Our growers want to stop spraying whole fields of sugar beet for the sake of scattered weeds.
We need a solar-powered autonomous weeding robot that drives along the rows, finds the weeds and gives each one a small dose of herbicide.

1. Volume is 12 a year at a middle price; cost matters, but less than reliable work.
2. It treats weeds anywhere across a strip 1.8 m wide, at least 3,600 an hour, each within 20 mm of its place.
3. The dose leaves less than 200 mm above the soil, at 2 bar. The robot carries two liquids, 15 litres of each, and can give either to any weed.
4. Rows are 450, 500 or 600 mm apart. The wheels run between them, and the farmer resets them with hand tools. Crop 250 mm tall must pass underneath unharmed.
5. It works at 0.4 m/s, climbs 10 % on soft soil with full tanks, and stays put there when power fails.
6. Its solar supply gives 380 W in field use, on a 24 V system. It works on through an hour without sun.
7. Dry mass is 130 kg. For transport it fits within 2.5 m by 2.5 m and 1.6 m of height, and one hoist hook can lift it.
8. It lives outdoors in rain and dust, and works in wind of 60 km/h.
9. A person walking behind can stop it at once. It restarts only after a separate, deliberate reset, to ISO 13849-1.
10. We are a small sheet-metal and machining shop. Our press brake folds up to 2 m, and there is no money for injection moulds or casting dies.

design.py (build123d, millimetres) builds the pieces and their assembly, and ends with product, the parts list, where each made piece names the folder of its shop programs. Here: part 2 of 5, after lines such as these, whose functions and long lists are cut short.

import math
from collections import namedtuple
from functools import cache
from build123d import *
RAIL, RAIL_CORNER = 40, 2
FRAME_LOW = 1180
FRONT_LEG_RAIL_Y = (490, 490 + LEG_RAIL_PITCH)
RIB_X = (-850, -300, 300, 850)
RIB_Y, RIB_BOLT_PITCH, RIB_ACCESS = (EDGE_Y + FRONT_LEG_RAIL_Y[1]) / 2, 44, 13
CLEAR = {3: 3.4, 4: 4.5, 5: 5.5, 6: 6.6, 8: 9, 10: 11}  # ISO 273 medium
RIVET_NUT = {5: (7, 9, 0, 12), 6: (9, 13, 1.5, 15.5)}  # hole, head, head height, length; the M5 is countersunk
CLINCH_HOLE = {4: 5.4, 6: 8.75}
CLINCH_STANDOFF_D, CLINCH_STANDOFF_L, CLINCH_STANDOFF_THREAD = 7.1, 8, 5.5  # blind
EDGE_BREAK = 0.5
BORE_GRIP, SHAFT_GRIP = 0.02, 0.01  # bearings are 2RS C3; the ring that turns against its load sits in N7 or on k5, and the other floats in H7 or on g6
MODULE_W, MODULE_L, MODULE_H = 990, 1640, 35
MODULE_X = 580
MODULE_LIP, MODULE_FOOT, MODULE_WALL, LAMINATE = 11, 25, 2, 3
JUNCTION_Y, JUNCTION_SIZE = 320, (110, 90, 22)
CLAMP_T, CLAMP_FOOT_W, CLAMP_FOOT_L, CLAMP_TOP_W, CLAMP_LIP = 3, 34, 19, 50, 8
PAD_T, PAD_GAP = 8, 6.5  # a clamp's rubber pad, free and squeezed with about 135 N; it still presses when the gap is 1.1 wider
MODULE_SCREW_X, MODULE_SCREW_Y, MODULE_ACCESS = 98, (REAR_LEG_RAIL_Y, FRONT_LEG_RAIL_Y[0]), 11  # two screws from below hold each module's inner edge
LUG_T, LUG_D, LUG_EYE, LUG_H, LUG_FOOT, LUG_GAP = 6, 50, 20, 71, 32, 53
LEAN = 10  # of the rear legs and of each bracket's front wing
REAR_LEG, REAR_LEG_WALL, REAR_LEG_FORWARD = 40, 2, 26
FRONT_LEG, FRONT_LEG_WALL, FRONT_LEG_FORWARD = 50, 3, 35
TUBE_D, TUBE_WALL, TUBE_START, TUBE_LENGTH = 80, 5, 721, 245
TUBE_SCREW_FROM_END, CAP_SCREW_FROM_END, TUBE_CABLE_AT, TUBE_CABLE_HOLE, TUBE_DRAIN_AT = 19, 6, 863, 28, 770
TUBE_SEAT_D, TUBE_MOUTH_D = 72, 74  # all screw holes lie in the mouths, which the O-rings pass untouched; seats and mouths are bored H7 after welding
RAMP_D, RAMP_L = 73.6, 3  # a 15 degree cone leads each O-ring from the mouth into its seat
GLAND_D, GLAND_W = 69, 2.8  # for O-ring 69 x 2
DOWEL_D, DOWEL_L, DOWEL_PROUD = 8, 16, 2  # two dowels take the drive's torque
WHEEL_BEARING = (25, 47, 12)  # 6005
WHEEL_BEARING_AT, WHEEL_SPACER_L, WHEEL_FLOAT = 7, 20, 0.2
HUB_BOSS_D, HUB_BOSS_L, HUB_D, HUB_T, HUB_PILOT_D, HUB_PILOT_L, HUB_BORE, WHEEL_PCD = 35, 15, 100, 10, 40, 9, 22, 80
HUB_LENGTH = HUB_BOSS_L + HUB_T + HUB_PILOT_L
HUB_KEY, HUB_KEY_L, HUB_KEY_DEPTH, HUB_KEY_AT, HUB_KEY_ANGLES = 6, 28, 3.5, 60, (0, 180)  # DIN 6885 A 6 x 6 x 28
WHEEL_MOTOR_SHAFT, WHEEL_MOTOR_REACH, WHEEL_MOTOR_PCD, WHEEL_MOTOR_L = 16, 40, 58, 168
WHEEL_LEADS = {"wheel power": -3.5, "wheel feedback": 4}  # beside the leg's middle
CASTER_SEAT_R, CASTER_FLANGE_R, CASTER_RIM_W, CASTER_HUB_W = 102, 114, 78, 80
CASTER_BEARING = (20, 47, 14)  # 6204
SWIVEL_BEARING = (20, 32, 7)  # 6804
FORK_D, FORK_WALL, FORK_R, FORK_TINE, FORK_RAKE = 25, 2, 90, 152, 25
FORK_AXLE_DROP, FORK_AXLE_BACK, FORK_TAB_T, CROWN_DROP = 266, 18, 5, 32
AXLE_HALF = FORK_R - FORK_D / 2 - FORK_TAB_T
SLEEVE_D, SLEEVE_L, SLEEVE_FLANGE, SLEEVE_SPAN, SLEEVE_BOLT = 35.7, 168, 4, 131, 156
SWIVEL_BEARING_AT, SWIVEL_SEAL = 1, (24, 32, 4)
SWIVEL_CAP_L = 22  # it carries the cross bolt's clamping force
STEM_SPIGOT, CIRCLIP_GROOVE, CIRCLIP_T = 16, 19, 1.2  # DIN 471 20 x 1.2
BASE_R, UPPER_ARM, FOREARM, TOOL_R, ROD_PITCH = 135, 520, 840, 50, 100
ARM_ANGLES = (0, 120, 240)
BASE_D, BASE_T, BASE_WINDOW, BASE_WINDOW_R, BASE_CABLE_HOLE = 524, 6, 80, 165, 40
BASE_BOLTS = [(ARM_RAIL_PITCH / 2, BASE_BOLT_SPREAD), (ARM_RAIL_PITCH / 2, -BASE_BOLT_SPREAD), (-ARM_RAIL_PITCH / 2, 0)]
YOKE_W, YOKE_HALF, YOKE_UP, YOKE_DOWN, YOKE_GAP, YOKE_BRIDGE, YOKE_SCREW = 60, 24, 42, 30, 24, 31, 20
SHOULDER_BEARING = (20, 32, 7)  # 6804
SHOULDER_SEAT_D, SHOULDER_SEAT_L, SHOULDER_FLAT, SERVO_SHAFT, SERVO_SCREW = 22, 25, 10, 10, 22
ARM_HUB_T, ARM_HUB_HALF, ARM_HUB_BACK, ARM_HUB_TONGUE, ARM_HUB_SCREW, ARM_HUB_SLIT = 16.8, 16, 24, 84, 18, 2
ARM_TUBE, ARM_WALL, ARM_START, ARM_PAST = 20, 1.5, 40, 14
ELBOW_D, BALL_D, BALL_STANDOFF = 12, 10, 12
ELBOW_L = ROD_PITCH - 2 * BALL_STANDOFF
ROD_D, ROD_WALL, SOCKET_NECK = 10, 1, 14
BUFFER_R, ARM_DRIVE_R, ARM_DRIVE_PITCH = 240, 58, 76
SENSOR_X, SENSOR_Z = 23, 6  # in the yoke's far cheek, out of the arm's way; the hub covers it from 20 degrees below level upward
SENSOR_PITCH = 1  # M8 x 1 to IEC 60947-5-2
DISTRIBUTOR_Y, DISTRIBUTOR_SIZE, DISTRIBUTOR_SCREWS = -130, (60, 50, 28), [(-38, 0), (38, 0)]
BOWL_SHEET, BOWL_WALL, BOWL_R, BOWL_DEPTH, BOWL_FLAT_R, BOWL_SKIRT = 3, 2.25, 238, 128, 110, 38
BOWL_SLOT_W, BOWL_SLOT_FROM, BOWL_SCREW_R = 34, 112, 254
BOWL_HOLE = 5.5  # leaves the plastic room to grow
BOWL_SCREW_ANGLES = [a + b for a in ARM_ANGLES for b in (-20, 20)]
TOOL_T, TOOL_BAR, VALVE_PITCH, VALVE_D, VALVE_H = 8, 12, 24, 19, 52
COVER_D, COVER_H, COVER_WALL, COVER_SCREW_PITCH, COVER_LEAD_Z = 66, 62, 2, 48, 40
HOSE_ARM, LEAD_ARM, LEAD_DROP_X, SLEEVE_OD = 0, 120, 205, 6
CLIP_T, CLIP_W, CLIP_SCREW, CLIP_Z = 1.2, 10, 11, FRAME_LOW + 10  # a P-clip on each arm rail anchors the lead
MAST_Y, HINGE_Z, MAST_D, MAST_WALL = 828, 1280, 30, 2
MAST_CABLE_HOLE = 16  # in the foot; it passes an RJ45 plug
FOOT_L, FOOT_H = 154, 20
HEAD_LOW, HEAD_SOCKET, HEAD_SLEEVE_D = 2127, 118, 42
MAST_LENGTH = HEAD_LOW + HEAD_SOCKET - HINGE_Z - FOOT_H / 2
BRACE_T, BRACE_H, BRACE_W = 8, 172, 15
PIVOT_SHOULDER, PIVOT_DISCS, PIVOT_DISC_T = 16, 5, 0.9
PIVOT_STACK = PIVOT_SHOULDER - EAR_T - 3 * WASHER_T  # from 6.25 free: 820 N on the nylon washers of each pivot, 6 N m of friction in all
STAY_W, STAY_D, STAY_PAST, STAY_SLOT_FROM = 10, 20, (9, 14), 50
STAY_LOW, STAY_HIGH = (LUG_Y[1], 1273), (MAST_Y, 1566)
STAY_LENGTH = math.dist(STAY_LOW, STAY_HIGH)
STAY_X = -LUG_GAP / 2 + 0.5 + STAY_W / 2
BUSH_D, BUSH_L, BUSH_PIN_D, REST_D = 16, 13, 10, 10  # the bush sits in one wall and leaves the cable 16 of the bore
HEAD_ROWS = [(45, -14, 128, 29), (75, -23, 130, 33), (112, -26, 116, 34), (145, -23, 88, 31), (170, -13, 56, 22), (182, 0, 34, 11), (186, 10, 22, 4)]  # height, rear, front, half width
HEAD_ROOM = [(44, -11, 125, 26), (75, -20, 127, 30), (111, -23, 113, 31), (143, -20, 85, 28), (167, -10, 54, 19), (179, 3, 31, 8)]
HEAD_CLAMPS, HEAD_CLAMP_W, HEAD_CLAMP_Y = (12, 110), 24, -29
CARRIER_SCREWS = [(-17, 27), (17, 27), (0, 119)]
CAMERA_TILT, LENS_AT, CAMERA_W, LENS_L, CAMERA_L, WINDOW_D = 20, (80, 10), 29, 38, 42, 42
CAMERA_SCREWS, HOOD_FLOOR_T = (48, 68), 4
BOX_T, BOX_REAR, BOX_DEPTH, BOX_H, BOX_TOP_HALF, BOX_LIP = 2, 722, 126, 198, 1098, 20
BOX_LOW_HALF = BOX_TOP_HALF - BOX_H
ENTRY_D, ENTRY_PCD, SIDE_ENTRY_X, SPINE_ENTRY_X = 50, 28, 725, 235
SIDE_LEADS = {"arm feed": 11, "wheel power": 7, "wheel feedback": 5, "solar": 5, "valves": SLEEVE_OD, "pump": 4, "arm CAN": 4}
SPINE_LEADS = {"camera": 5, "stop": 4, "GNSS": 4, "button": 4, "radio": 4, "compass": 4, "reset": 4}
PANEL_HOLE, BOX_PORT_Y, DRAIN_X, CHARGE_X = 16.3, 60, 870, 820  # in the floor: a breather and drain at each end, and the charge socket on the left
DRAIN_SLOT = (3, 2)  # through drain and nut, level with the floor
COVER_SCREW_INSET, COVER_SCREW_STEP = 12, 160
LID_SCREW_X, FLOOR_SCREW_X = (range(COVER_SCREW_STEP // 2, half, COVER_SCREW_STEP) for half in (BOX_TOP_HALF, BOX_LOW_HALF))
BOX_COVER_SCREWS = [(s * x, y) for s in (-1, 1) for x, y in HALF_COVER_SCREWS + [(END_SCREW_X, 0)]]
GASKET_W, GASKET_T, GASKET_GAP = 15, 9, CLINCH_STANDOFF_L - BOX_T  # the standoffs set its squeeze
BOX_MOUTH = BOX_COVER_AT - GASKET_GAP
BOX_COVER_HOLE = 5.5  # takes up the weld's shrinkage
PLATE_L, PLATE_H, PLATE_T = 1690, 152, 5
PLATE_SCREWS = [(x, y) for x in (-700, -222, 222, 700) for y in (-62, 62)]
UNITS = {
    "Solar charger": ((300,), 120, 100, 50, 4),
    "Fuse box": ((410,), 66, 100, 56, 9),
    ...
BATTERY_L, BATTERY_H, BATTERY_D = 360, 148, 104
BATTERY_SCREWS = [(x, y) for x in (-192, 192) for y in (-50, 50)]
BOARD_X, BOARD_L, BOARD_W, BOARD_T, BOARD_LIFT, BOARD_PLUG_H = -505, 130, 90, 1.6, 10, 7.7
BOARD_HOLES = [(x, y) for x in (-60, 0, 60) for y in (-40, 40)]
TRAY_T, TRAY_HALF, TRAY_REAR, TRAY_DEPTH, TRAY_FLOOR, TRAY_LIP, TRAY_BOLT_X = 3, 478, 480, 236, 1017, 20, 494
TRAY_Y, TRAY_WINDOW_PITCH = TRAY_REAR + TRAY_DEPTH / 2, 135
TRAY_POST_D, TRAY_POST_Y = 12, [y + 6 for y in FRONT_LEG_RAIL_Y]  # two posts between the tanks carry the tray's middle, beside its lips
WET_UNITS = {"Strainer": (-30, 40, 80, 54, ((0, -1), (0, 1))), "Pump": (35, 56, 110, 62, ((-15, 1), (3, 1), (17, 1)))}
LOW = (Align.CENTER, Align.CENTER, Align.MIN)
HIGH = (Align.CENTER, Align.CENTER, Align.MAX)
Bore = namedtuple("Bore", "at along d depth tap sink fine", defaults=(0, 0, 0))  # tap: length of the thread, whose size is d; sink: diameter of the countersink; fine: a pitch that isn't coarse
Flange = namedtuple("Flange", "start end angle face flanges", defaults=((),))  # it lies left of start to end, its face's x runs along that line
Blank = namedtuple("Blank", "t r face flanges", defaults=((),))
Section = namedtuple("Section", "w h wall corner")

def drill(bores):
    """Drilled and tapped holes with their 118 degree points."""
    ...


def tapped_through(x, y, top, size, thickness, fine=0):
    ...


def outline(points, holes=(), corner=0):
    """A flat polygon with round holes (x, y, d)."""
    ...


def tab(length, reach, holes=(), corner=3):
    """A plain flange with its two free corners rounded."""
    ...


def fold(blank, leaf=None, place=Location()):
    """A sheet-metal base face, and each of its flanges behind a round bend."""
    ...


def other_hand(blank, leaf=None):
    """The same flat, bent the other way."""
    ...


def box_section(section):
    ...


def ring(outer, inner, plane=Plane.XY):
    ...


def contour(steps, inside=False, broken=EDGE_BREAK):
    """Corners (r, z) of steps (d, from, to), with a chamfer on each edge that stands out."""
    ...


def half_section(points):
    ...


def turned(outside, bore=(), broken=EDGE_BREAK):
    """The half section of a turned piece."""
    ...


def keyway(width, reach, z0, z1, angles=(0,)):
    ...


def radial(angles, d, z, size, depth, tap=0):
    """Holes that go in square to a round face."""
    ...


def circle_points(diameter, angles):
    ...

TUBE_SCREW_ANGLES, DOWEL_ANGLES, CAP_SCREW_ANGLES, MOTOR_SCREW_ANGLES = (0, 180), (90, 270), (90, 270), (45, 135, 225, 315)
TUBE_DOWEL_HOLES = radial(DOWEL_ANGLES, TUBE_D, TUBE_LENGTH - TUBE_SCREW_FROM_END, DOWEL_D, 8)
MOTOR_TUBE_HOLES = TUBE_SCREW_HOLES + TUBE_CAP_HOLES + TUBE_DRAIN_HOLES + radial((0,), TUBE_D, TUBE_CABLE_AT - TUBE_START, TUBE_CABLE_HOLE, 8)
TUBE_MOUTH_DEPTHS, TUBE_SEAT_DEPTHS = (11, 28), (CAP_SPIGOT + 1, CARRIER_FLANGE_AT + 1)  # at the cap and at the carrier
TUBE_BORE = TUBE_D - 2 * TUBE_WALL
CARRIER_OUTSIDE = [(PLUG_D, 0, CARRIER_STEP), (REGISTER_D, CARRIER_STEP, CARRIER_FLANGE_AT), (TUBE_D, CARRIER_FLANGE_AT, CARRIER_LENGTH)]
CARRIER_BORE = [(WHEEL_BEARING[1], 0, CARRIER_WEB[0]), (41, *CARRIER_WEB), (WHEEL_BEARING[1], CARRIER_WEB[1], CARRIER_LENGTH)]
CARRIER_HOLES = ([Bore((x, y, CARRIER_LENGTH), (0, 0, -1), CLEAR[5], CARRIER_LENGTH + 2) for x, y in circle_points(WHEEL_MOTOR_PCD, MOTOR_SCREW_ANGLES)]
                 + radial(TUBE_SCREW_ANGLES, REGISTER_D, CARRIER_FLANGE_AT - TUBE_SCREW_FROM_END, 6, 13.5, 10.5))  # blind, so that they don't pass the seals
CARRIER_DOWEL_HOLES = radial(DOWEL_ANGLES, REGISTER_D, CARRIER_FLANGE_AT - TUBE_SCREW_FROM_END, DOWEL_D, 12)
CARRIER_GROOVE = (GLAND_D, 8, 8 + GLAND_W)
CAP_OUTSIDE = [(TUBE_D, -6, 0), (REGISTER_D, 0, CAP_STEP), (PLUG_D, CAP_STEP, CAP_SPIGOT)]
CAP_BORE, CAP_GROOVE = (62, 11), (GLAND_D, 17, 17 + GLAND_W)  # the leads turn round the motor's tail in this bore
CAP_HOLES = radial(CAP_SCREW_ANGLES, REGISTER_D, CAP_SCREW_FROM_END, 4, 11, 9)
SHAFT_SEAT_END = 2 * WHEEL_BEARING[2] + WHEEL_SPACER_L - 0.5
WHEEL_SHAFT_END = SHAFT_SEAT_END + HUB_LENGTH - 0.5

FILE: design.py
WHEEL_SHAFT_OUTSIDE = [(31, -3.5, 0), (WHEEL_BEARING[0] + SHAFT_GRIP, 0, SHAFT_SEAT_END), (HUB_BORE - 0.02, SHAFT_SEAT_END, WHEEL_SHAFT_END)]
WHEEL_SHAFT_HOLES = [Bore((0, 0, -3.5), (0, 0, 1), WHEEL_MOTOR_SHAFT, WHEEL_MOTOR_REACH), Bore((0, 0, WHEEL_SHAFT_END), (0, 0, -1), 8, 21, 17)]
WHEEL_SHAFT_KEYWAY = (5, 10.3, -3.5, 20.5)  # DIN 6885 for shaft 16
KEYWAY_RELIEF = radial((0,), WHEEL_BEARING[0], WHEEL_SHAFT_KEYWAY[3] + 2, 8, 7)  # the slotting tool runs out into it, and its chips fall out; the spacer covers it
WHEEL_SPACER = [(30, 0, WHEEL_SPACER_L)], [(25.2, 0, WHEEL_SPACER_L)]
HUB_OUTSIDE = [(31, 0, 1), (HUB_BOSS_D, 1, HUB_BOSS_L), (HUB_D, HUB_BOSS_L, HUB_BOSS_L + HUB_T), (HUB_PILOT_D - 0.1, HUB_BOSS_L + HUB_T, HUB_LENGTH)]
HUB_INSIDE = [(HUB_BORE, 0, HUB_LENGTH)]
HUB_KEYWAY = (HUB_KEY, 13.8, 0, HUB_LENGTH)  # DIN 6885 for shaft 22
HUB_HOLES = [tapped_through(x, y, HUB_BOSS_L + HUB_T, 8, HUB_T) for x, y in circle_points(WHEEL_PCD, MOTOR_SCREW_ANGLES)]


def groove(d, start, end):
    extrude(ring(d + 20, d, Plane.XY.offset(start)), end - start, mode=Mode.SUBTRACT)


def tube_end(mouth, seat):
    """Corners (diameter, depth) of lead-in, mouth, cone and seat."""
    return [(TUBE_MOUTH_D + 2 * EDGE_BREAK, 0), (TUBE_MOUTH_D, EDGE_BREAK), (TUBE_MOUTH_D, mouth), (RAMP_D, mouth), (TUBE_SEAT_D, mouth + RAMP_L), (TUBE_SEAT_D, seat), (TUBE_BORE, seat)]


@cache
def make_motor_tube():
    inner, outer = map(tube_end, TUBE_MOUTH_DEPTHS, TUBE_SEAT_DEPTHS)
    bore = [(d / 2, TUBE_LENGTH - depth) for d, depth in outer] + [(d / 2, depth) for d, depth in inner[::-1]]
    with BuildPart() as tube:
        revolve(half_section(contour([(TUBE_D, 0, TUBE_LENGTH)]) + bore))
        drill(MOTOR_TUBE_HOLES + TUBE_DOWEL_HOLES)
    return tube.part


@cache
def make_bearing_carrier():
    with BuildPart() as carrier:
        revolve(turned(CARRIER_OUTSIDE, CARRIER_BORE))
        groove(*CARRIER_GROOVE)
        drill(CARRIER_HOLES + CARRIER_DOWEL_HOLES)
    return carrier.part


@cache
def make_motor_cap():
    with BuildPart() as cap:
        revolve(turned(CAP_OUTSIDE))
        with Locations((0, 0, CAP_BORE[1])):
            Cylinder(CAP_BORE[0] / 2, CAP_OUTSIDE[-1][2], align=LOW, mode=Mode.SUBTRACT)
        groove(*CAP_GROOVE)
        drill(CAP_HOLES)
    return cap.part


@cache
def make_wheel_shaft():
    with BuildPart() as shaft:
        revolve(turned(WHEEL_SHAFT_OUTSIDE))
        drill(WHEEL_SHAFT_HOLES + KEYWAY_RELIEF)
        keyway(*WHEEL_SHAFT_KEYWAY)
        with BuildSketch(*[Rot(0, 0, angle) * Plane.YZ.offset(HUB_BORE / 2 - HUB_KEY_DEPTH).location for angle in HUB_KEY_ANGLES]):
            with Locations((0, HUB_KEY_AT)):
                SlotOverall(HUB_KEY_L, HUB_KEY, rotation=90)
        extrude(amount=HUB_KEY, mode=Mode.SUBTRACT)
    return shaft.part


@cache
def make_bearing_spacer():
    with BuildPart() as spacer:
        revolve(turned(*WHEEL_SPACER))
    return spacer.part


@cache
def make_wheel_hub():
    with BuildPart() as hub:
        revolve(turned(HUB_OUTSIDE, HUB_INSIDE))
        keyway(*HUB_KEYWAY, HUB_KEY_ANGLES)
        drill(HUB_HOLES)
    return hub.part


# ================================================================ caster; z runs up the leg from its lower end
SWIVEL_SEAT_TOP = SWIVEL_BEARING_AT + SWIVEL_BEARING[2]
SLEEVE_OUTSIDE = [(REAR_LEG, -SLEEVE_FLANGE, 0), (SLEEVE_D, 0, SLEEVE_L)]
SLEEVE_BORE = [(SWIVEL_BEARING[1] - BORE_GRIP, -SLEEVE_FLANGE, SWIVEL_SEAT_TOP), (28, SWIVEL_SEAT_TOP, SLEEVE_SPAN), (SWIVEL_BEARING[1] - BORE_GRIP, SLEEVE_SPAN, SLEEVE_L)]
SLEEVE_HOLES = radial((90,), SLEEVE_D, SLEEVE_BOLT, CLEAR[6], SLEEVE_D + 2)
SWIVEL_CAP_OUTSIDE = [(SWIVEL_BEARING[1] - 0.05, SLEEVE_L - SWIVEL_CAP_L, SLEEVE_L), (SLEEVE_D, SLEEVE_L, SLEEVE_L + 3)]
CIRCLIP_AT = SLEEVE_SPAN + SWIVEL_BEARING[2] + 0.2
STEM_COLLAR_LOW = -CROWN_DROP + FORK_D / 2
STEM_OUTSIDE = [(STEM_SPIGOT, STEM_COLLAR_LOW - FORK_D - 1, STEM_COLLAR_LOW), (28, STEM_COLLAR_LOW, -SLEEVE_FLANGE - 3), (SWIVEL_SEAL[0], -SLEEVE_FLANGE - 3, SWIVEL_BEARING_AT),
                (SWIVEL_BEARING[0] - SHAFT_GRIP, SWIVEL_BEARING_AT, CIRCLIP_AT + 4)]
STEM_GROOVE = (CIRCLIP_GROOVE, CIRCLIP_AT, CIRCLIP_AT + CIRCLIP_T + 0.1)
STEM_RELIEF = (SWIVEL_BEARING[0] - 0.4, SWIVEL_SEAT_TOP + 3, SLEEVE_SPAN - 3)  # the lower bearing slides over it
STEM_WAY = Vector(0, 0, 1).rotate(Axis.X, FORK_RAKE - LEAN)
FORK_HOLES = [Bore(tuple(STEM_WAY * (FORK_D / 2 + 1)), tuple(-STEM_WAY), STEM_SPIGOT + 0.1, FORK_D + 6)]
AXLE_SHOULDER = CASTER_HUB_W / 2 - CASTER_BEARING[2]
AXLE_OUTSIDE = [(CASTER_BEARING[0] + SHAFT_GRIP, -AXLE_HALF, -AXLE_SHOULDER), (25, -AXLE_SHOULDER, AXLE_SHOULDER), (CASTER_BEARING[0] + SHAFT_GRIP, AXLE_SHOULDER, AXLE_HALF)]
AXLE_HOLES = [Bore((0, 0, s * AXLE_HALF), (0, 0, -s), 10, 24, 18) for s in (-1, 1)]
AXLE_SPACER = [(26, 0, AXLE_HALF - CASTER_HUB_W / 2 - 0.2)], [(20.2, 0, AXLE_HALF - CASTER_HUB_W / 2 - 0.2)]


@cache
def make_swivel_sleeve():
    with BuildPart() as sleeve:
        revolve(turned(SLEEVE_OUTSIDE, SLEEVE_BORE))
        drill(SLEEVE_HOLES)
    return sleeve.part


@cache
def make_swivel_cap():
    with BuildPart() as cap:
        revolve(turned(SWIVEL_CAP_OUTSIDE))
        drill(SLEEVE_HOLES)
    return cap.part


@cache
def make_fork_stem():
    with BuildPart() as stem:
        revolve(turned(STEM_OUTSIDE))
        groove(*STEM_GROOVE)
        groove(*STEM_RELIEF)
    return stem.part


@cache
def make_fork_hoop():
    """A hoop that hangs from its crown, which is the origin."""
    with BuildPart() as hoop:
        with BuildLine(Plane.XZ) as path:
            Line((-FORK_R, -FORK_R - FORK_TINE), (-FORK_R, -FORK_R))
            ThreePointArc((-FORK_R, -FORK_R), (0, 0), (FORK_R, -FORK_R))
            Line((FORK_R, -FORK_R), (FORK_R, -FORK_R - FORK_TINE))
        sweep(ring(FORK_D, FORK_D - 2 * FORK_WALL, Plane((-FORK_R, 0, -FORK_R - FORK_TINE))), path.line)
        drill(FORK_HOLES)
    return hoop.part


@cache
def make_fork_tab():
    """The axle's hole is the origin; x is forward and y runs up the tine."""
    up = FORK_AXLE_DROP - FORK_R - FORK_TINE
    with BuildPart() as lug:
        with BuildSketch() as sketch:
            add(outline([(-15, -15), (15, -15), (FORK_AXLE_BACK + 10, up), (FORK_AXLE_BACK + 10, up + 45), (FORK_AXLE_BACK - 10, up + 45), (-15, 10)], corner=8))
            Circle(CLEAR[10] / 2, mode=Mode.SUBTRACT)
        extrude(amount=FORK_TAB_T)
    return lug.part


@cache
def make_caster_axle():
    with BuildPart() as axle:
        revolve(turned(AXLE_OUTSIDE))
        drill(AXLE_HOLES)
    return axle.part


@cache
def make_axle_spacer():
    with BuildPart() as spacer:
        revolve(turned(*AXLE_SPACER))
    return spacer.part


# ================================================================ delta arm
def on_each_arm(spots):
    return [tuple(Vector(x, y).rotate(Axis.Z, a))[:2] for a in ARM_ANGLES for x, y in spots]


BASE_SINKS = on_each_arm([(BASE_R + s * YOKE_SCREW, 0) for s in (-1, 1)])
SINK_D = 13.6  # ISO 10642 M6
BASE_HOLES = ([tapped_through(x, y, BASE_T, 4, BASE_T) for x, y in on_each_arm([(BUFFER_R, 0), (ARM_DRIVE_R, ARM_DRIVE_PITCH / 2), (ARM_DRIVE_R, -ARM_DRIVE_PITCH / 2)]) + circle_points(2 * BOWL_SCREW_R, BOWL_SCREW_ANGLES)]
              + [tapped_through(x, DISTRIBUTOR_Y, BASE_T, 4, BASE_T) for x, _ in DISTRIBUTOR_SCREWS])


@cache
def make_delta_base():
    with BuildPart() as base:
        with BuildSketch():
            Circle(BASE_D / 2)
            Circle(BASE_CABLE_HOLE / 2, mode=Mode.SUBTRACT)
            with PolarLocations(BASE_WINDOW_R, 3, 85):
                Circle(BASE_WINDOW / 2, mode=Mode.SUBTRACT)
            with Locations(*BASE_BOLTS):
                Circle(CLEAR[6] / 2, mode=Mode.SUBTRACT)
        extrude(amount=BASE_T)
        with Locations(*[(x, y, BASE_T) for x, y in BASE_SINKS]):
            CounterSinkHole(CLEAR[6] / 2, SINK_D / 2, counter_sink_angle=90)
        drill(BASE_HOLES)
    return base.part


def bowl_line(wall):
    """The bowl's inside from rim to crown, or its outside at that wall."""
    knee, foot = BOWL_R - 3, 8
    with BuildLine(Plane.XZ) as line:
        Line((BASE_D / 2, wall), (BOWL_R + foot, wall))
        RadiusArc((BOWL_R + foot, wall), (BOWL_R + wall, foot), foot - wall)
        Line((BOWL_R + wall, foot), (knee + wall, BOWL_SKIRT))
        Bezier((knee + wall, BOWL_SKIRT), (knee + wall - 5, BOWL_SKIRT + 50 + wall / 2), (BOWL_FLAT_R + 68 + wall / 2, BOWL_DEPTH + wall), (BOWL_FLAT_R, BOWL_DEPTH + wall))
        Line((BOWL_FLAT_R, BOWL_DEPTH + wall), (0, BOWL_DEPTH + wall))
    return line.line


def bowl_mould(wall=0.0):
    """All that lies under that line, down to a base plate."""
    rim = [(0, 0, BOWL_DEPTH + wall), (0, 0, -10), (BASE_D / 2, 0, -10), (BASE_D / 2, 0, wall)]
    with BuildPart() as mould:
        revolve(Face(Wire([*bowl_line(wall).edges(), *Wire.make_polygon(rim, close=False).edges()])))
    return mould.part


@cache
def make_arm_bowl():
    with BuildPart() as bowl:
        add(bowl_mould(BOWL_WALL))
        add(bowl_mould(), mode=Mode.SUBTRACT)
        with BuildSketch():
            with PolarLocations(BOWL_SLOT_FROM + BASE_D / 4, 3):
                SlotOverall(BASE_D / 2, BOWL_SLOT_W)
            with Locations(*circle_points(2 * BOWL_SCREW_R, BOWL_SCREW_ANGLES)):
                Circle(BOWL_HOLE / 2)
        extrude(amount=BOWL_DEPTH + 10, mode=Mode.SUBTRACT)
    return bowl.part


# The yoke's y is the shoulder's axis, and its x points away from the delta's middle.
YOKE_SEAT_END = -YOKE_GAP / 2 - SHOULDER_BEARING[2]
YOKE_SEAT, YOKE_THROUGH = SHOULDER_BEARING[1], 28
YOKE_TOP_HOLES = [Bore((s * YOKE_SCREW, 0, YOKE_UP), (0, 0, -1), 6, YOKE_UP - YOKE_BRIDGE + 5, YOKE_UP - YOKE_BRIDGE + 2) for s in (-1, 1)]
YOKE_SIDE_HOLES = [Bore((s * SERVO_SCREW, YOKE_HALF, t * SERVO_SCREW), (0, -1, 0), 4, 16, 13.5) for s in (-1, 1) for t in (-1, 1)]
YOKE_CHEEK = YOKE_HALF - YOKE_GAP / 2
YOKE_SENSOR_HOLES = [Bore((SENSOR_X, -YOKE_HALF, SENSOR_Z), (0, 1, 0), 8, YOKE_CHEEK + 5 * SENSOR_PITCH, YOKE_CHEEK + 2 * SENSOR_PITCH, fine=SENSOR_PITCH)]
SHOULDER_FAR = SHOULDER_SEAT_L - YOKE_GAP / 2
SHOULDER_SHAFT_OUTSIDE = [(SHOULDER_BEARING[0] + SHAFT_GRIP, YOKE_SEAT_END, -YOKE_GAP / 2), (SHOULDER_SEAT_D - 0.02, -YOKE_GAP / 2, SHOULDER_FAR), (SHOULDER_BEARING[0] + SHAFT_GRIP, SHOULDER_FAR, SHOULDER_FAR + SHOULDER_BEARING[2])]
SHOULDER_SHAFT_BORE = [(SERVO_SHAFT, YOKE_SEAT_END, SHOULDER_FAR + SHOULDER_BEARING[2])]
SHOULDER_KEYWAY = (3, 6.4, *SHOULDER_SHAFT_BORE[0][1:])  # DIN 6885 for shaft 10
SHOULDER_FLAT_L = 10
ARM_HUB_HOLES = [Bore((-ARM_HUB_SCREW, ARM_HUB_HALF, 0), (0, -1, 0), 5, 2 * ARM_HUB_HALF + 4, 2 * ARM_HUB_HALF + 2), Bore((-ARM_HUB_SCREW, ARM_HUB_HALF, 0), (0, -1, 0), CLEAR[5], ARM_HUB_HALF - 1),
                 Bore((0, ARM_HUB_HALF, 0), (0, -1, 0), 5, 10, 7)]
ARM_SECTION = Section(ARM_TUBE, ARM_TUBE, ARM_WALL, 1.5)
UPPER_ARM_HOLES = [Bore((UPPER_ARM, ARM_TUBE / 2, 0), (0, -1, 0), ELBOW_D + 0.1, ARM_TUBE + 2)]
ELBOW_OUTSIDE = [(ELBOW_D, -ELBOW_L / 2, ELBOW_L / 2)]
ELBOW_HOLES = [Bore((0, 0, s * ELBOW_L / 2), (0, 0, -s), 5, 14, 11) for s in (-1, 1)]
ROD_LENGTH = FOREARM - 2 * SOCKET_NECK
TOOL_HOLES = [Bore(tuple(Vector(TOOL_R, s * ELBOW_L / 2, TOOL_T / 2).rotate(Axis.Z, a)), tuple(Vector(0, -s, 0).rotate(Axis.Z, a)), 5, 14, 11) for a in ARM_ANGLES for s in (-1, 1)]
VALVE_SPOTS = [(s * VALVE_PITCH / 2, 0) for s in (-1, 1)]
COVER_SCREWS = [(0, s * COVER_SCREW_PITCH / 2) for s in (-1, 1)]
TOOL_COVER_HOLES = [Bore((x, y, TOOL_T), (0, 0, -1), CLEAR[3], TOOL_T + 2) for x, y in COVER_SCREWS]


@cache
def make_shoulder_yoke():
    with BuildPart() as yoke:
        with Locations((0, 0, YOKE_UP)):
            Box(YOKE_W, 2 * YOKE_HALF, YOKE_UP + YOKE_DOWN, align=HIGH)
        with Locations((0, 0, YOKE_BRIDGE)):
            Box(YOKE_W, YOKE_GAP, YOKE_BRIDGE + YOKE_DOWN, align=HIGH, mode=Mode.SUBTRACT)
        with Locations(Plane((0, YOKE_SEAT_END, 0), z_dir=(0, 1, 0))):
            Cylinder(YOKE_SEAT / 2, 2 * YOKE_HALF, align=LOW, mode=Mode.SUBTRACT)
            Cylinder(YOKE_THROUGH / 2, YOKE_HALF, align=HIGH, mode=Mode.SUBTRACT)
        chamfer(yoke.faces().sort_by(Axis.Y)[-1].inner_wires()[0].edges(), EDGE_BREAK)
        drill(YOKE_TOP_HOLES + YOKE_SIDE_HOLES + YOKE_SENSOR_HOLES)
    return yoke.part


@cache
def make_shoulder_shaft():
    with BuildPart() as shaft:
        revolve(turned(SHOULDER_SHAFT_OUTSIDE, SHOULDER_SHAFT_BORE, 0.3))
        keyway(*SHOULDER_KEYWAY)
        with Locations((0, SHOULDER_FLAT, 0)):  # the set screw's flat
            Box(SHOULDER_SEAT_D, 5, SHOULDER_FLAT_L, align=(Align.CENTER, Align.MIN, Align.CENTER), mode=Mode.SUBTRACT)
    return shaft.part


def arm_hub_outline():
    half = [(-ARM_HUB_BACK, ARM_HUB_HALF), (12, ARM_HUB_HALF), (ARM_START - 6, ARM_HUB_T / 2), (ARM_HUB_TONGUE, ARM_HUB_T / 2)]
    with BuildSketch() as sketch:
        add(outline(half + [(x, -y) for x, y in half[::-1]]))
        ends = sketch.vertices().group_by(Axis.X)
        fillet(ends[0] + ends[-1], 2)
        fillet(sketch.vertices().filter_by(lambda v: 0 < v.X < ARM_START), 12)
    return sketch.sketch


@cache
def make_arm_hub():
    with BuildPart() as hub:
        extrude(arm_hub_outline(), ARM_HUB_T / 2, both=True)
        Hole(SHOULDER_SEAT_D / 2)
        chamfer(hub.edges().filter_by(GeomType.CIRCLE).filter_by(lambda e: abs(e.radius - SHOULDER_SEAT_D / 2) < 0.01), EDGE_BREAK)
        Box(ARM_HUB_BACK, ARM_HUB_SLIT, ARM_HUB_T, align=(Align.MAX, Align.CENTER, Align.CENTER), mode=Mode.SUBTRACT)
        drill(ARM_HUB_HOLES)
    return hub.part


@cache
def make_upper_arm():
    with BuildPart() as arm:
        extrude(Pos(ARM_START, 0, 0) * box_section(ARM_SECTION), UPPER_ARM + ARM_PAST - ARM_START)
        drill(UPPER_ARM_HOLES)
    return arm.part


@cache
def make_elbow_bar():
    with BuildPart() as bar:
        revolve(turned(ELBOW_OUTSIDE))
        drill(ELBOW_HOLES)
    return bar.part


@cache
def make_forearm_rod():
    with BuildPart() as rod:
        extrude(ring(ROD_D, ROD_D - 2 * ROD_WALL, Plane.YZ), ROD_LENGTH)
    return rod.part


@cache
def make_tool_plate():
    near, far = TOOL_R - TOOL_BAR / 2, TOOL_R + TOOL_BAR / 2
    corners = on_each_arm([(near, -ELBOW_L / 2), (far, -ELBOW_L / 2), (far, ELBOW_L / 2), (near, ELBOW_L / 2)])
    with BuildPart() as plate:
        extrude(outline(corners, [(x, y, 8.5) for x, y in VALVE_SPOTS] + [(x, y, 6) for x, y in on_each_arm([(TOOL_R - 10, 0)])]), TOOL_T, dir=(0, 0, 1))
        drill(TOOL_HOLES + TOOL_COVER_HOLES)
    return plate.part


@cache
def make_valve_cover():
    with BuildPart() as cover:
        Cylinder(COVER_D / 2, COVER_H, align=LOW)
        fillet(cover.edges().sort_by(Axis.Z)[-1], 8)
        offset(amount=-COVER_WALL, openings=cover.faces().sort_by(Axis.Z)[0])
        with Locations(*[(x, y * 1.1) for x, y in COVER_SCREWS]):
            Box(8, 12, 14, align=LOW)
        with Locations(*COVER_SCREWS):
            Cylinder(1.15, 11, align=LOW, mode=Mode.SUBTRACT)
        with Locations(*VALVE_SPOTS):  # the valves' inlets
            Hole(6)
        drill(radial((LEAD_ARM,), COVER_D, COVER_LEAD_Z, 8, 2 * COVER_WALL))  # their leads
    return cover.part


# ================================================================ mast; z runs up from the hinge
FOOT_HOLES = [Bore((s * FOOT_L / 2, 0, 0), (-s, 0, 0), 6, 17, 13) for s in (-1, 1)] + [Bore((0, 0, -FOOT_H / 2), (0, 0, 1), MAST_CABLE_HOLE, FOOT_H + 2, sink=MAST_CABLE_HOLE + 4)]
MAST_HOLES = radial((180,), MAST_D, STAY_HIGH[1] - HINGE_Z - FOOT_H / 2, BUSH_D + 0.25, 8)
BUSH_FACE = -STAY_X - STAY_W / 2
BUSH_OUTSIDE = [(BUSH_D, BUSH_FACE - BUSH_L, BUSH_FACE), (BUSH_PIN_D, BUSH_FACE, BUSH_FACE + STAY_W - 1)]
BUSH_HOLES = [Bore((0, 0, BUSH_OUTSIDE[1][2]), (0, 0, -1), 6, 19, 16)]
STAY_HOLES = [Bore((0, STAY_W / 2, 0), (0, -1, 0), 6.2, STAY_W + 2)]
STAY_SLOT_W = BUSH_PIN_D + 0.4
STAY_SLOT = (STAY_SLOT_FROM, STAY_LENGTH - (STAY_SLOT_W - BUSH_PIN_D) / 2)  # its end sets the mast upright
REST_L = LUG_GAP - STAY_W - 1
REST_SECTION = (REST_D, 7)


@cache
def make_mast_foot():
    with BuildPart() as foot:
        Box(FOOT_L, MAST_D, FOOT_H)
        drill(FOOT_HOLES)
    return foot.part


@cache
def make_mast_tube():
    with BuildPart() as tube:
        extrude(ring(MAST_D, MAST_D - 2 * MAST_WALL), MAST_LENGTH)
        drill(MAST_HOLES)
    return tube.part


@cache
def make_mast_brace():
    near, far = MAST_D / 2, FOOT_L / 2 - 1
    knee = BRACE_H - 4 - (BRACE_H - 4) * (BRACE_W + 4) / (far - near)
    with BuildPart() as brace:
        extrude(outline([(far - BRACE_W, 0), (far, 0), (near + 3, BRACE_H), (near, BRACE_H), (near, knee - 12), (near + 9, knee - 12)]), BRACE_T, dir=(0, 0, 1))
    return brace.part


@cache
def make_stay_bush():
    with BuildPart() as bush:
        revolve(turned(BUSH_OUTSIDE))
        drill(BUSH_HOLES)
    return bush.part


@cache
def make_mast_stay():
    with BuildPart() as stay:
        with BuildSketch(Plane.XZ):
            with Locations((-STAY_PAST[0], 0)):
                Rectangle(STAY_LENGTH + sum(STAY_PAST), STAY_D, align=(Align.MIN, Align.CENTER))
            with Locations((sum(STAY_SLOT) / 2, 0)):
                SlotCenterToCenter(STAY_SLOT[1] - STAY_SLOT[0], STAY_SLOT_W, mode=Mode.SUBTRACT)
        extrude(amount=STAY_W / 2, both=True)
        drill(STAY_HOLES)
    return stay.part


@cache
def make_mast_rest():
    with BuildPart() as rest:
        extrude(ring(*REST_SECTION), REST_L)
    return rest.part


def oval(z, rear, front, half):
    with BuildSketch(Plane((0, (rear + front) / 2, z), x_dir=(0, 1, 0))) as sketch:
        Ellipse((front - rear) / 2, half)
    return sketch.sketch


HOOD_LOW = HEAD_ROWS[0][0]


@cache
def make_camera_head():
    with BuildPart() as head:
        loft([oval(*row) for row in HEAD_ROWS])
        loft([oval(*row) for row in HEAD_ROOM], mode=Mode.SUBTRACT)
        Cylinder(HEAD_SLEEVE_D / 2, HEAD_SOCKET + 4, align=LOW)
        with Locations(*[(0, -19, z) for z in HEAD_CLAMPS]):  # clamp lugs
            Box(HEAD_CLAMP_W, 34, 16)
        for x, y in CARRIER_SCREWS:
            with Locations((x * 1.1, y, HOOD_LOW)):
                Box(11, 14, 12, align=LOW)
            with Locations((x, y, HOOD_LOW)):
                Cylinder(1.15, 10, align=LOW, mode=Mode.SUBTRACT)
        Cylinder(MAST_D / 2 + 0.1, HEAD_SOCKET, align=LOW, mode=Mode.SUBTRACT)
        Cone(MAST_D / 2 + 1, MAST_D / 2, 1, align=LOW, mode=Mode.SUBTRACT)  # lead-in
        Cylinder(11, HEAD_SOCKET + 5, align=LOW, mode=Mode.SUBTRACT)
        Box(1.5, 50, HEAD_SOCKET + 4.5, align=(Align.CENTER, Align.MAX, Align.MIN), mode=Mode.SUBTRACT)
        with Locations(*[Plane((0, HEAD_CLAMP_Y - 1.5, z), z_dir=(1, 0, 0)) for z in HEAD_CLAMPS]):
            Cylinder(CLEAR[4] / 2, 50, mode=Mode.SUBTRACT)
    return head.part


CAMERA_PLACE = Pos(0, *LENS_AT) * Rot(CAMERA_TILT, 0, 0)

@cache
def make_camera_carrier():
    """The hood's floor, whose top is z = 0, with a cheek for the camera."""
    cheek = Plane.YZ.offset(CAMERA_W / 2)
    with BuildPart() as carrier:
        extrude(oval(0, *HEAD_ROWS[0][1:]), -HOOD_FLOOR_T)
        with Locations((0, HEAD_SLEEVE_D / 2 + 1, 0)):
            Box(80, 60, 20, align=(Align.CENTER, Align.MAX, Align.CENTER), mode=Mode.SUBTRACT)
        extrude(cheek * outline([(44, 0), (66, 0), (76, 50), (66, 82), (44, 78)]), 4, dir=(1, 0, 0))
        with Locations((0, LENS_AT[0] + 4, -HOOD_FLOOR_T)):
            Cylinder(WINDOW_D / 2 + 0.2, 2, align=LOW, mode=Mode.SUBTRACT)
            Cylinder(WINDOW_D / 2 - 3, HOOD_FLOOR_T, align=LOW, mode=Mode.SUBTRACT)
        with Locations(*[(x, y, 0) for x, y in CARRIER_SCREWS]):
            Cylinder(1.6, HOOD_FLOOR_T, align=HIGH, mode=Mode.SUBTRACT)
        with Locations(*[CAMERA_PLACE * Pos(CAMERA_W / 2, 0, z) * Rot(0, 90, 0) for z in CAMERA_SCREWS]):
            Cylinder(CLEAR[3] / 2, 10, mode=Mode.SUBTRACT)
    return carrier.part


# ================================================================ front box; x runs to the left, y up and z forward from the rear wall
def box_corners(inset):
    """A trapezium with ends at 45 degrees."""
    top, low, y = BOX_TOP_HALF - inset * (1 + math.sqrt(2)), BOX_LOW_HALF - inset * (math.sqrt(2) - 1), BOX_H / 2 - inset
    return [(-top, y), (top, y), (low, -y), (-low, -y)]


BOX_BACK = box_corners(2 * BOX_T)
BOX_END_INSET = 2 * BOX_T + 1  # leaves a rim for the weld
BOX_END_L = (BOX_H - 2 * BOX_T) * math.sqrt(2) - BOX_T


# The box is two halves with a welded seam, as the shop can't form it in one length
def blank_box_half(entries=(SIDE_ENTRY_X,), ports=(DRAIN_X, CHARGE_X)):
    """A channel: rear wall, lid and floor, each of the last two with a lip for the gasket."""
    t = BOX_T
    reach, flat, (_, top, low, _) = BOX_LIP - 2 * t, BOX_MOUTH - 4 * t, BOX_BACK
    corners = [(0, top[1]), top, low, (0, low[1])]
    lid = [(x, RIB_Y + s * RIB_BOLT_PITCH / 2 - BOX_REAR, CLINCH_HOLE[6]) for x in RIB_X[2:] for s in (-1, 1)] + [(x, RIB_Y - BOX_REAR, ENTRY_D + 0.5) for x in entries]

    def wall(start, end, holes, screws, mitres):
        def here(spots):
            return [(abs(x - start[0]), y - 2 * t, d) for x, y, d in spots]
        length = math.dist(start, end)
        lip = outline([(0, 0), (length, 0), (length - mitres[1], reach), (mitres[0], reach)], here([(x, COVER_SCREW_INSET, CLINCH_STANDOFF_D) for x in screws]))
        return Flange(start, end, 90, tab(length, flat, here(holes), 0), [Flange((0, flat), (length, flat), 90, lip)])
    rear = outline(corners, [(x, y, CLEAR[5]) for x, y in PLATE_SCREWS if x > 0])
    return Blank(t, t, rear, [wall(*corners[:2], lid, LID_SCREW_X, (0, reach)), wall(*corners[2:], [(x, BOX_PORT_Y, PANEL_HOLE) for x in ports], FLOOR_SCREW_X, (-reach, 0))])


def blank_right_box_half():
    return other_hand(blank_box_half((SIDE_ENTRY_X, SPINE_ENTRY_X), (DRAIN_X,)))


@cache
def make_box_end():
    """It stands inside the channel; its corners clear the bends."""
    with BuildPart() as end:
        Box(BOX_END_L, BOX_MOUTH - 2 * BOX_T, BOX_T, align=LOW)
        chamfer(end.edges().filter_by(Axis.Z), BOX_T)
    return end.part


@cache
def make_box_end_lip():
    """A strip between the lips of lid and floor, with its screw at the origin."""
    rise, half = BOX_H / 2 - BOX_LIP, (COVER_SCREW_INSET - 2 * BOX_T) * math.sqrt(2)
    with BuildPart() as lip:
        extrude(outline([(-rise - half, -rise), (-rise + half, -rise), (rise + half, rise), (rise - half, rise)], [(0, 0, CLINCH_STANDOFF_D)]), BOX_T, dir=(0, 0, 1))
    return lip.part


@cache
def make_left_box_half():
    with BuildPart() as half:
        fold(blank_box_half())
    return half.part


@cache
def make_right_box_half():
    with BuildPart() as half:
        fold(blank_right_box_half())
    return half.part


@cache
def make_box_cover():
    with BuildPart() as cover:
        extrude(outline(box_corners(1), [(x, y, BOX_COVER_HOLE) for x, y in BOX_COVER_SCREWS], 3), BOX_T, dir=(0, 0, 1))
    return cover.part


def unit_screws(name):
    return [(0, s * ((UNITS | WET_UNITS)[name][2] / 2 + 8)) for s in (-1, 1)]


PLATE_HOLES = ([tapped_through(x, y, PLATE_T, 5, PLATE_T) for x, y in PLATE_SCREWS] + [tapped_through(x, y, PLATE_T, 4, PLATE_T) for x, y in BATTERY_SCREWS]
               + [tapped_through(BOARD_X + x, y, PLATE_T, 3, PLATE_T) for x, y in BOARD_HOLES]
               + [tapped_through(x, y, PLATE_T, 4, PLATE_T) for name, (places, *_) in UNITS.items() for x in places for _, y in unit_screws(name)])


@cache
def make_mounting_plate():
    with BuildPart() as plate:
        with BuildSketch():
            RectangleRounded(PLATE_L, PLATE_H, 6)
            RectangleRounded(BATTERY_L - 60, PLATE_H - 70, 12, mode=Mode.SUBTRACT)
        extrude(amount=PLATE_T)
        drill(PLATE_HOLES)
    return plate.part


@cache
def make_controller_board():
    with BuildPart() as board:
        with BuildSketch():
            Rectangle(BOARD_L, BOARD_W)
            with Locations(*BOARD_HOLES):
                Circle(1.6, mode=Mode.SUBTRACT)
        extrude(amount=BOARD_T)
    return board.part


TRAY_TOP = FRAME_LOW - RIVET_NUT[6][2]


def blank_tank_tray():
    t = TRAY_T
    x, y = TRAY_HALF - 2 * t, TRAY_DEPTH / 2 - 2 * t
    span, rise = 2 * (y - t), TRAY_TOP - (TRAY_FLOOR - t) - 4 * t
    rear, front = TRAY_Y - FRONT_LEG_RAIL_Y[0] + 12, FRONT_LEG_RAIL_Y[1] - TRAY_Y + 12
    reach = TRAY_BOLT_X - TRAY_HALF - t

    def end_wall(side):
        """It widens at the top to reach the two rails."""
        a, b = (span / 2 - rear, span / 2 + front) if side < 0 else (span / 2 - front, span / 2 + rear)
        studs = [(span / 2 - along, rise / 2 + up, 4) for name, (along, *_) in WET_UNITS.items() for _, up in unit_screws(name)]
        face = outline([(0, 0), (span, 0), (b, rise), (a, rise)], [(span / 2 + s * 48, rise / 2, 70) for s in (-1, 1)] + studs)
        foot = tab(b - a, reach + 10, [(12, reach, CLEAR[6]), (b - a - 12, reach, CLEAR[6])])
        return Flange((side * x, side * span / 2), (side * x, -side * span / 2), 90, face, [Flange((a, rise), (b, rise), -90, foot)])
    lips = [Flange((-s * (x - t), s * y), (s * (x - t), s * y), -90, tab(2 * (x - t), TRAY_LIP - 2 * t)) for s in (-1, 1)]
    floor = outline([(-x, -y), (x, -y), (x, y), (-x, y)], [(k * TRAY_WINDOW_PITCH, 0, 90) for k in (-3, -2, -1, 1, 2, 3)] + [(0, post - TRAY_Y, CLEAR[6]) for post in TRAY_POST_Y])
    return Blank(t, t, floor, lips + [end_wall(-1), end_wall(1)])


@cache
def make_tank_tray():
    with BuildPart() as tray:
        fold(blank_tank_tray())
    return tray.part


# ================================================================ standard parts
CAP_HEAD = {3: (5.5, 3), 4: (7, 4), 5: (8.5, 5), 6: (10, 6), 8: (13, 8)}  # ISO 4762
BUTTON_HEAD = {3: (5.7, 1.65), 4: (7.6, 2.2), 5: (9.5, 2.75), 6: (10.5, 3.3), 8: (14, 4.4), 10: (17.5, 5.5)}  # ISO 7380
LOCK_NUT = {4: (7, 3.2, 5), 6: (10, 5.2, 7)}  # ISO 10511
INNER_RING = {32: 23.8, 47: 28.6}


def hexagon(flats, plane=Plane.XY):
    with BuildSketch(plane) as sketch:
        RegularPolygon(flats / 2, 6, major_radius=False)
    return sketch.sketch


def shank(d, length):
    return [(d / 2, 0), (d / 2, 0.1 * d - length), (0.4 * d, -length), (0, -length)]


def socket_screw(d, length, head, key, deep):
    with BuildPart() as screw:
        revolve(half_section(head + shank(d, length)))
        extrude(hexagon(key, Plane.XY.offset(head[0][1])), -deep, mode=Mode.SUBTRACT)
    return screw.part


@cache
def cap_screw(d, length):
    across, high = CAP_HEAD[d]
    return socket_screw(d, length, [(0, high), (across / 2 - 0.1 * d, high), (across / 2, 0.9 * high), (across / 2, 0)], 0.8 * d, 0.55 * high)


@cache
def button_screw(d, length):
    across, high = BUTTON_HEAD[d]
    return socket_screw(d, length, [(0, high), (0.22 * across, high), (0.45 * across, 0.4 * high), (across / 2, 0.15 * high), (across / 2, 0)], 0.6 * d, 0.6 * high)


@cache
def make_countersunk_screw():
    with BuildPart() as screw:
        revolve(half_section([(0, 0), (6.7, 0), (3, -3.7)] + shank(6, 16)[1:]))
        extrude(hexagon(4), -2.5, mode=Mode.SUBTRACT)
    return screw.part


@cache
def set_screw(d, length):
    with BuildPart() as screw:
        revolve(half_section([(0, 0)] + shank(d, length)))
        extrude(hexagon(d / 2), -d / 2, mode=Mode.SUBTRACT)
    return screw.part


@cache
def tapping_screw(length):
    with BuildPart() as screw:
        revolve(half_section([(0, 2.4), (1.8, 2.4), (2.75, 1.4), (2.75, 0), (1.45, 0), (1.45, 2.3 - length), (0.3, -length), (0, -length)]))
    return screw.part


@cache
def hexagon_bolt(length):
    with BuildPart() as bolt:
        revolve(half_section([(0, 0)] + shank(8, length)))
        extrude(hexagon(13), 5.3)
    return bolt.part


@cache
def make_pivot_screw():
    top = PIVOT_SHOULDER + 5.5
    with BuildPart() as screw:
        revolve(half_section([(0, top), (6, top), (6.5, top - 0.5), (6.5, PIVOT_SHOULDER), (4, PIVOT_SHOULDER), (4, 0)] + shank(6, 11)))
        extrude(hexagon(4, Plane.XY.offset(top)), -3.3, mode=Mode.SUBTRACT)
    return screw.part


@cache
def make_pivot_spring():
    """Disc springs rim to rim and bore to bore, as fitted."""
    high, rim, bore, land = PIVOT_STACK / PIVOT_DISCS, 8, 4.1, 0.3
    cone = high - PIVOT_DISC_T
    disc = [(rim, 0), (rim, PIVOT_DISC_T), (bore + land, high), (bore, high), (bore, cone), (rim - land, 0)]
    with BuildPart() as stack:
        for k in range(PIVOT_DISCS):
            revolve(half_section([(r, k * high + (high - z if k % 2 else z)) for r, z in disc]))
    return stack.part


@cache
def make_carrier_dowel():
    with BuildPart() as dowel:
        revolve(turned([(DOWEL_D + SHAFT_GRIP, -DOWEL_L, 0)]))
        Cylinder(2.5, 8, align=HIGH, mode=Mode.SUBTRACT)
    return dowel.part


@cache
def lock_nut(d):
    flats, thread, high = LOCK_NUT[d]
    with BuildPart() as nut:
        extrude(hexagon(flats), thread)
        Cylinder(0.47 * flats, high, align=LOW)
        Hole(d / 2)
    return nut.part


@cache
def panel_nut(d):
    with BuildPart() as nut:
        extrude(hexagon(d + max(4, d // 5)), 4)
        Hole(d / 2)
    return nut.part


@cache
def washer(bore, across, thick):
    with BuildPart() as disc:
        extrude(ring(across, bore), thick)
    return disc.part


@cache
def rivet_nut(d):
    """As set, with its knurled body swollen into the hole."""
    hole, head, high, length = RIVET_NUT[d]
    neck = high - length + d + 0.5
    under = [(head / 2, 0), (hole / 2, 0)] if high else [(hole / 2, (hole - head) / 2)]
    with BuildPart() as nut:
        revolve(half_section([(0.53 * d, high), (head / 2, high), *under, (hole / 2, high - length + 0.4), (hole / 2 - 0.4, high - length), (d / 2, high - length), (d / 2, neck), (0.53 * d, neck)]))
    return nut.part


@cache
def make_clinch_nut():
    with BuildPart() as nut:
        Cylinder(7.9 / 2, 2, align=LOW)
        Cylinder(CLINCH_HOLE[4] / 2, 0.9, align=HIGH)
        Hole(2)
    return nut.part


@cache
def make_blind_clinch_nut():
    shank = CLINCH_HOLE[6] / 2
    with BuildPart() as nut:
        revolve(half_section([(3, -0.9), (shank, -0.9), (shank, 0), (5.5, 0), (5.5, 4), (4, 4), (4, 9), (0, 9), (0, 7.5), (3, 7.5)]))
    return nut.part


@cache
def make_cover_standoff():
    with BuildPart() as standoff:
        Cylinder(CLINCH_STANDOFF_D / 2, CLINCH_STANDOFF_L, align=LOW)
        with Locations((0, 0, CLINCH_STANDOFF_L)):
            Cylinder(2, CLINCH_STANDOFF_THREAD, align=HIGH, mode=Mode.SUBTRACT)
    return standoff.part


@cache
def make_drain_nut():
    with BuildPart() as nut:
        add(panel_nut(16))
        Box(30, *DRAIN_SLOT, align=LOW, mode=Mode.SUBTRACT)
    return nut.part


@cache
def make_clinch_stud():
    with BuildPart() as stud:
        Cylinder(2, 15, align=LOW)
        chamfer(stud.edges().sort_by(Axis.Z)[-1], 0.45)
    return stud.part


@cache
def make_standoff():
    with BuildPart() as standoff:
        extrude(hexagon(5.5), BOARD_LIFT)
        Cylinder(1.5, 4.5, align=HIGH)
        with Locations((0, 0, BOARD_LIFT)):
            Hole(1.5, 7)
    return standoff.part


@cache
def bearing_ring(size, outer):
    bore, across, wide = size
    split_at = 32 if bore == 25 else INNER_RING[across]
    with BuildPart() as race:
        revolve(turned([(across if outer else split_at, 0, wide)], [(split_at + 0.2 if outer else bore, 0, wide)], 0.3))
    return race.part


@cache
def lip_seal(shaft, across, wide):
    """Its section fills the gap from shaft to seat and is as wide as asked; the dust lip is at z = 0."""
    section = [(6, 0), (6, 5.5), (5.4, 6), (3.6, 6), (3.6, 2), (2.2, 2), (2.2, 6), (1.2, 6), (0, 4.8), (1.2, 2), (0, 0.7), (0, 0.3), (1.5, 0)]
    with BuildPart() as seal:
        revolve(half_section([(shaft / 2 + r * (across - shaft) / 12, z * wide / 6) for r, z in section]))
    return seal.part


@cache
def make_o_ring():
    with BuildPart() as seal:
        Torus(GLAND_D / 2 + 1, 1)
    return seal.part


@cache
def make_clamp_pad():
    """At its free thickness; it is squeezed between the clamp's lip and the module's frame."""
    with BuildPart() as pad:
        Box(CLAMP_TOP_W - 6, CLAMP_LIP, PAD_T)
    return pad.part


@cache
def make_box_gasket():
    with BuildPart() as gasket:
        with BuildSketch():
            add(outline(box_corners(COVER_SCREW_INSET - GASKET_W / 2), [(x, y, CLINCH_STANDOFF_D) for x, y in BOX_COVER_SCREWS]))
            add(outline(box_corners(COVER_SCREW_INSET + GASKET_W / 2)), mode=Mode.SUBTRACT)
        extrude(amount=GASKET_T / 2, both=True)
    return gasket.part


def entry_holes(leads):
    """The first cable passes in the middle of its gland, and the others round it."""
    return dict(zip(leads, [(0, 0)] + circle_points(ENTRY_PCD, range(0, 360, 360 // (len(leads) - 1)))))


def cable_gland(leads):
    with BuildPart() as gland:
        revolve(turned([(ENTRY_D, -10, 0), (ENTRY_D + 8, 0, 10)]))
        for name, spot in entry_holes(leads).items():
            with Locations(spot):
                Hole(leads[name] / 2)
    return gland.part


@cache
def make_side_gland():
    return cable_gland(SIDE_LEADS)


@cache
def make_spine_gland():
    return cable_gland(SPINE_LEADS)


@cache
def make_leg_plug():
    bore = FRONT_LEG - 2 * FRONT_LEG_WALL
    with BuildPart() as plug:
        Box(FRONT_LEG, FRONT_LEG, 1.5, align=LOW)
        fillet(plug.edges().filter_by(Axis.Z), RAIL_CORNER)
        Box(bore - 3, bore - 3, 12, align=HIGH)
        with Locations(*[(0, 0, -z) for z in (4, 7, 10)]):  # thin ribs that bend in the tube
            Box(bore + 0.6, bore + 0.6, 0.8)
        Box(bore - 6, bore - 6, 12, align=HIGH, mode=Mode.SUBTRACT)
        for name, y in WHEEL_LEADS.items():
            with Locations((0, y)):
                Hole(SIDE_LEADS[name] / 2)
    return plug.part


@cache
def make_circlip():
    r = CIRCLIP_GROOVE / 2
    with BuildPart() as clip:
        with BuildSketch():
            with Locations((0, 0.5)):
                Circle(r + 2.1)
            with Locations((-3.8, -r - 1.2), (3.8, -r - 1.2)):
                Circle(2.3)
                Circle(1, mode=Mode.SUBTRACT)
            Circle(r, mode=Mode.SUBTRACT)
            Rectangle(3.4, 2 * r, align=(Align.CENTER, Align.MAX), mode=Mode.SUBTRACT)
        extrude(amount=CIRCLIP_T)
    return clip.part


@cache
def make_hub_key():
    with BuildPart() as key:
        with BuildSketch(Plane.YZ):
            SlotOverall(HUB_KEY_L, HUB_KEY, rotation=90)
        extrude(amount=HUB_KEY)
    return key.part


@cache
def grommet(hole, panel, bore):
    r = hole / 2
    with BuildPart() as rubber:
        revolve(half_section([(bore / 2, 2), (r + 2.5, 2), (r + 2.5, 0), (r, 0), (r, -panel), (r + 1.5, -panel), (r + 1.5, -panel - 0.5), (r - 0.5, -panel - 2), (bore / 2, -panel - 2)]))
    return rubber.part


@cache
def make_tube_grommet():
    """As it lies in the motor tube's wall, about the tube's axis."""
    lip = 1.5
    with BuildPart() as wall:
        extrude(ring(TUBE_D, TUBE_BORE), TUBE_CABLE_HOLE, both=True)
        Cylinder(TUBE_CABLE_HOLE / 2, 2 * TUBE_D, rotation=(0, 90, 0), mode=Mode.SUBTRACT)
    with BuildPart() as rubber:
        extrude(ring(TUBE_CABLE_HOLE + 4, TUBE_CABLE_HOLE - 4, Plane.YZ), TUBE_D)
        extrude(ring(TUBE_D + 2 * lip, TUBE_BORE - 2 * lip), TUBE_CABLE_HOLE, both=True, mode=Mode.INTERSECT)
        add(wall.part, mode=Mode.SUBTRACT)
    return rubber.part


@cache
def make_tube_drain():
    with BuildPart() as plug:
        revolve(turned([(6, -TUBE_WALL, 0)]))
        extrude(hexagon(3), -2.5, mode=Mode.SUBTRACT)
        Hole(1.25)
    return plug.part


@cache
def make_lead_clip():
    """A band round the lead, which runs along y; both legs lie on z = 0."""
    with BuildPart() as clip:
        with BuildSketch(Plane.XZ):
            Rectangle(CLIP_SCREW + 5, 2 * CLIP_T, align=Align.MIN)
            with Locations((0, CLIP_T + SLEEVE_OD / 2)):
                Circle(CLIP_T + SLEEVE_OD / 2)
                Circle(SLEEVE_OD / 2, mode=Mode.SUBTRACT)
        extrude(amount=CLIP_W / 2, both=True)
        with Locations((CLIP_SCREW, 0)):
            Hole(2.65)
    return clip.part


@cache
def cable_tie(across, corner, lines=SLEEVE_OD):
    """Drawn round a tube and the lines that lie on its +y side."""
    with BuildPart() as tie:
        with BuildSketch(Plane.YZ):
            for out, mode in ((1, Mode.ADD), (0, Mode.SUBTRACT)):
                with Locations((lines / 2, 0)):
                    RectangleRounded(across + lines + 2 * out, across + 2 * out, corner + out, mode=mode)
        extrude(amount=1.8, both=True)
        with Locations((0, lines / 2, across / 2)):
            Box(5, 5, 4, align=LOW)
    return tie.part


@cache
def make_star_knob():
    with BuildPart() as knob:
        with BuildSketch(Plane.XY.offset(10)) as star:
            Circle(16)
            with PolarLocations(18, 7):
                Circle(4.8, mode=Mode.SUBTRACT)
            fillet(star.vertices(), 1.9)
        extrude(amount=11)
        Cylinder(6, 10, align=LOW)
        Cylinder(3, 16, align=HIGH)
    return knob.part


# ================================================================ bought units
def module_holes(s):
    """In the foot of its left (-1) or right (1) edge."""
    hole, head, _, _ = RIVET_NUT[5]
    return [Bore((s * (MODULE_X - MODULE_SCREW_X), y, 0), (0, 0, 1), hole, 6, sink=head) for y in MODULE_SCREW_Y]


@cache
def make_module_frame():
    """A foot, a wall, and a channel that holds the laminate; it is mitred at the corners."""
    glass_top = MODULE_H - MODULE_WALL
    levels = (0, MODULE_WALL, glass_top - LAMINATE - MODULE_WALL, glass_top - LAMINATE, glass_top, MODULE_H)
    with BuildPart() as frame:
        Box(MODULE_W, MODULE_L, MODULE_H, align=LOW)
        chamfer(frame.faces().sort_by(Axis.Z)[-1].edges(), MODULE_WALL)
        for inset, z0, z1 in zip((MODULE_FOOT, MODULE_WALL, MODULE_LIP, MODULE_WALL, MODULE_LIP), levels, levels[1:]):
            with Locations((0, 0, z0)):
                Box(MODULE_W - 2 * inset, MODULE_L - 2 * inset, z1 - z0, align=LOW, mode=Mode.SUBTRACT)
        corners = [Pos(s * MODULE_W / 2, t * MODULE_L / 2, MODULE_H) * Rot(0, 0, 45 * s * t) for s in (-1, 1) for t in (-1, 1)]
        with Locations(*corners):  # seams
            Box(3 * MODULE_LIP, 0.6, 1, mode=Mode.SUBTRACT)
            Box(2, 0.6, 2 * MODULE_H, mode=Mode.SUBTRACT)
        drill(module_holes(-1) + module_holes(1))
    return frame.part


@cache
def make_module_laminate():
    with BuildPart() as laminate:
        with Locations((0, 0, MODULE_H - MODULE_WALL)):
            Box(MODULE_W - 2 * MODULE_WALL, MODULE_L - 2 * MODULE_WALL, LAMINATE, align=HIGH)
        with Locations((0, JUNCTION_Y, MODULE_H - MODULE_WALL - LAMINATE)):
            Box(*JUNCTION_SIZE, align=HIGH)
    return laminate.part


def tyre_body(seat, flange, half_rim, half_wide, shoulder, crown, wall=0.0):
    """The half section of a tyre: beads, bulging walls and a round crown."""
    bead, belly = half_rim - 3 - wall, (flange + shoulder[0]) / 2
    with BuildSketch(Plane.XZ) as sketch:
        with BuildLine():
            for s in (-1, 1):
                edge = (shoulder[0] - wall, s * (shoulder[1] - wall))
                Line((seat, s * bead), (flange, s * bead))
                ThreePointArc((flange, s * bead), (belly, s * (half_wide - wall)), edge)
            ThreePointArc(edge, (crown - wall, 0), (edge[0], -edge[1]))
            Line((seat, -bead), (seat, bead))
        make_face()
    return sketch.sketch
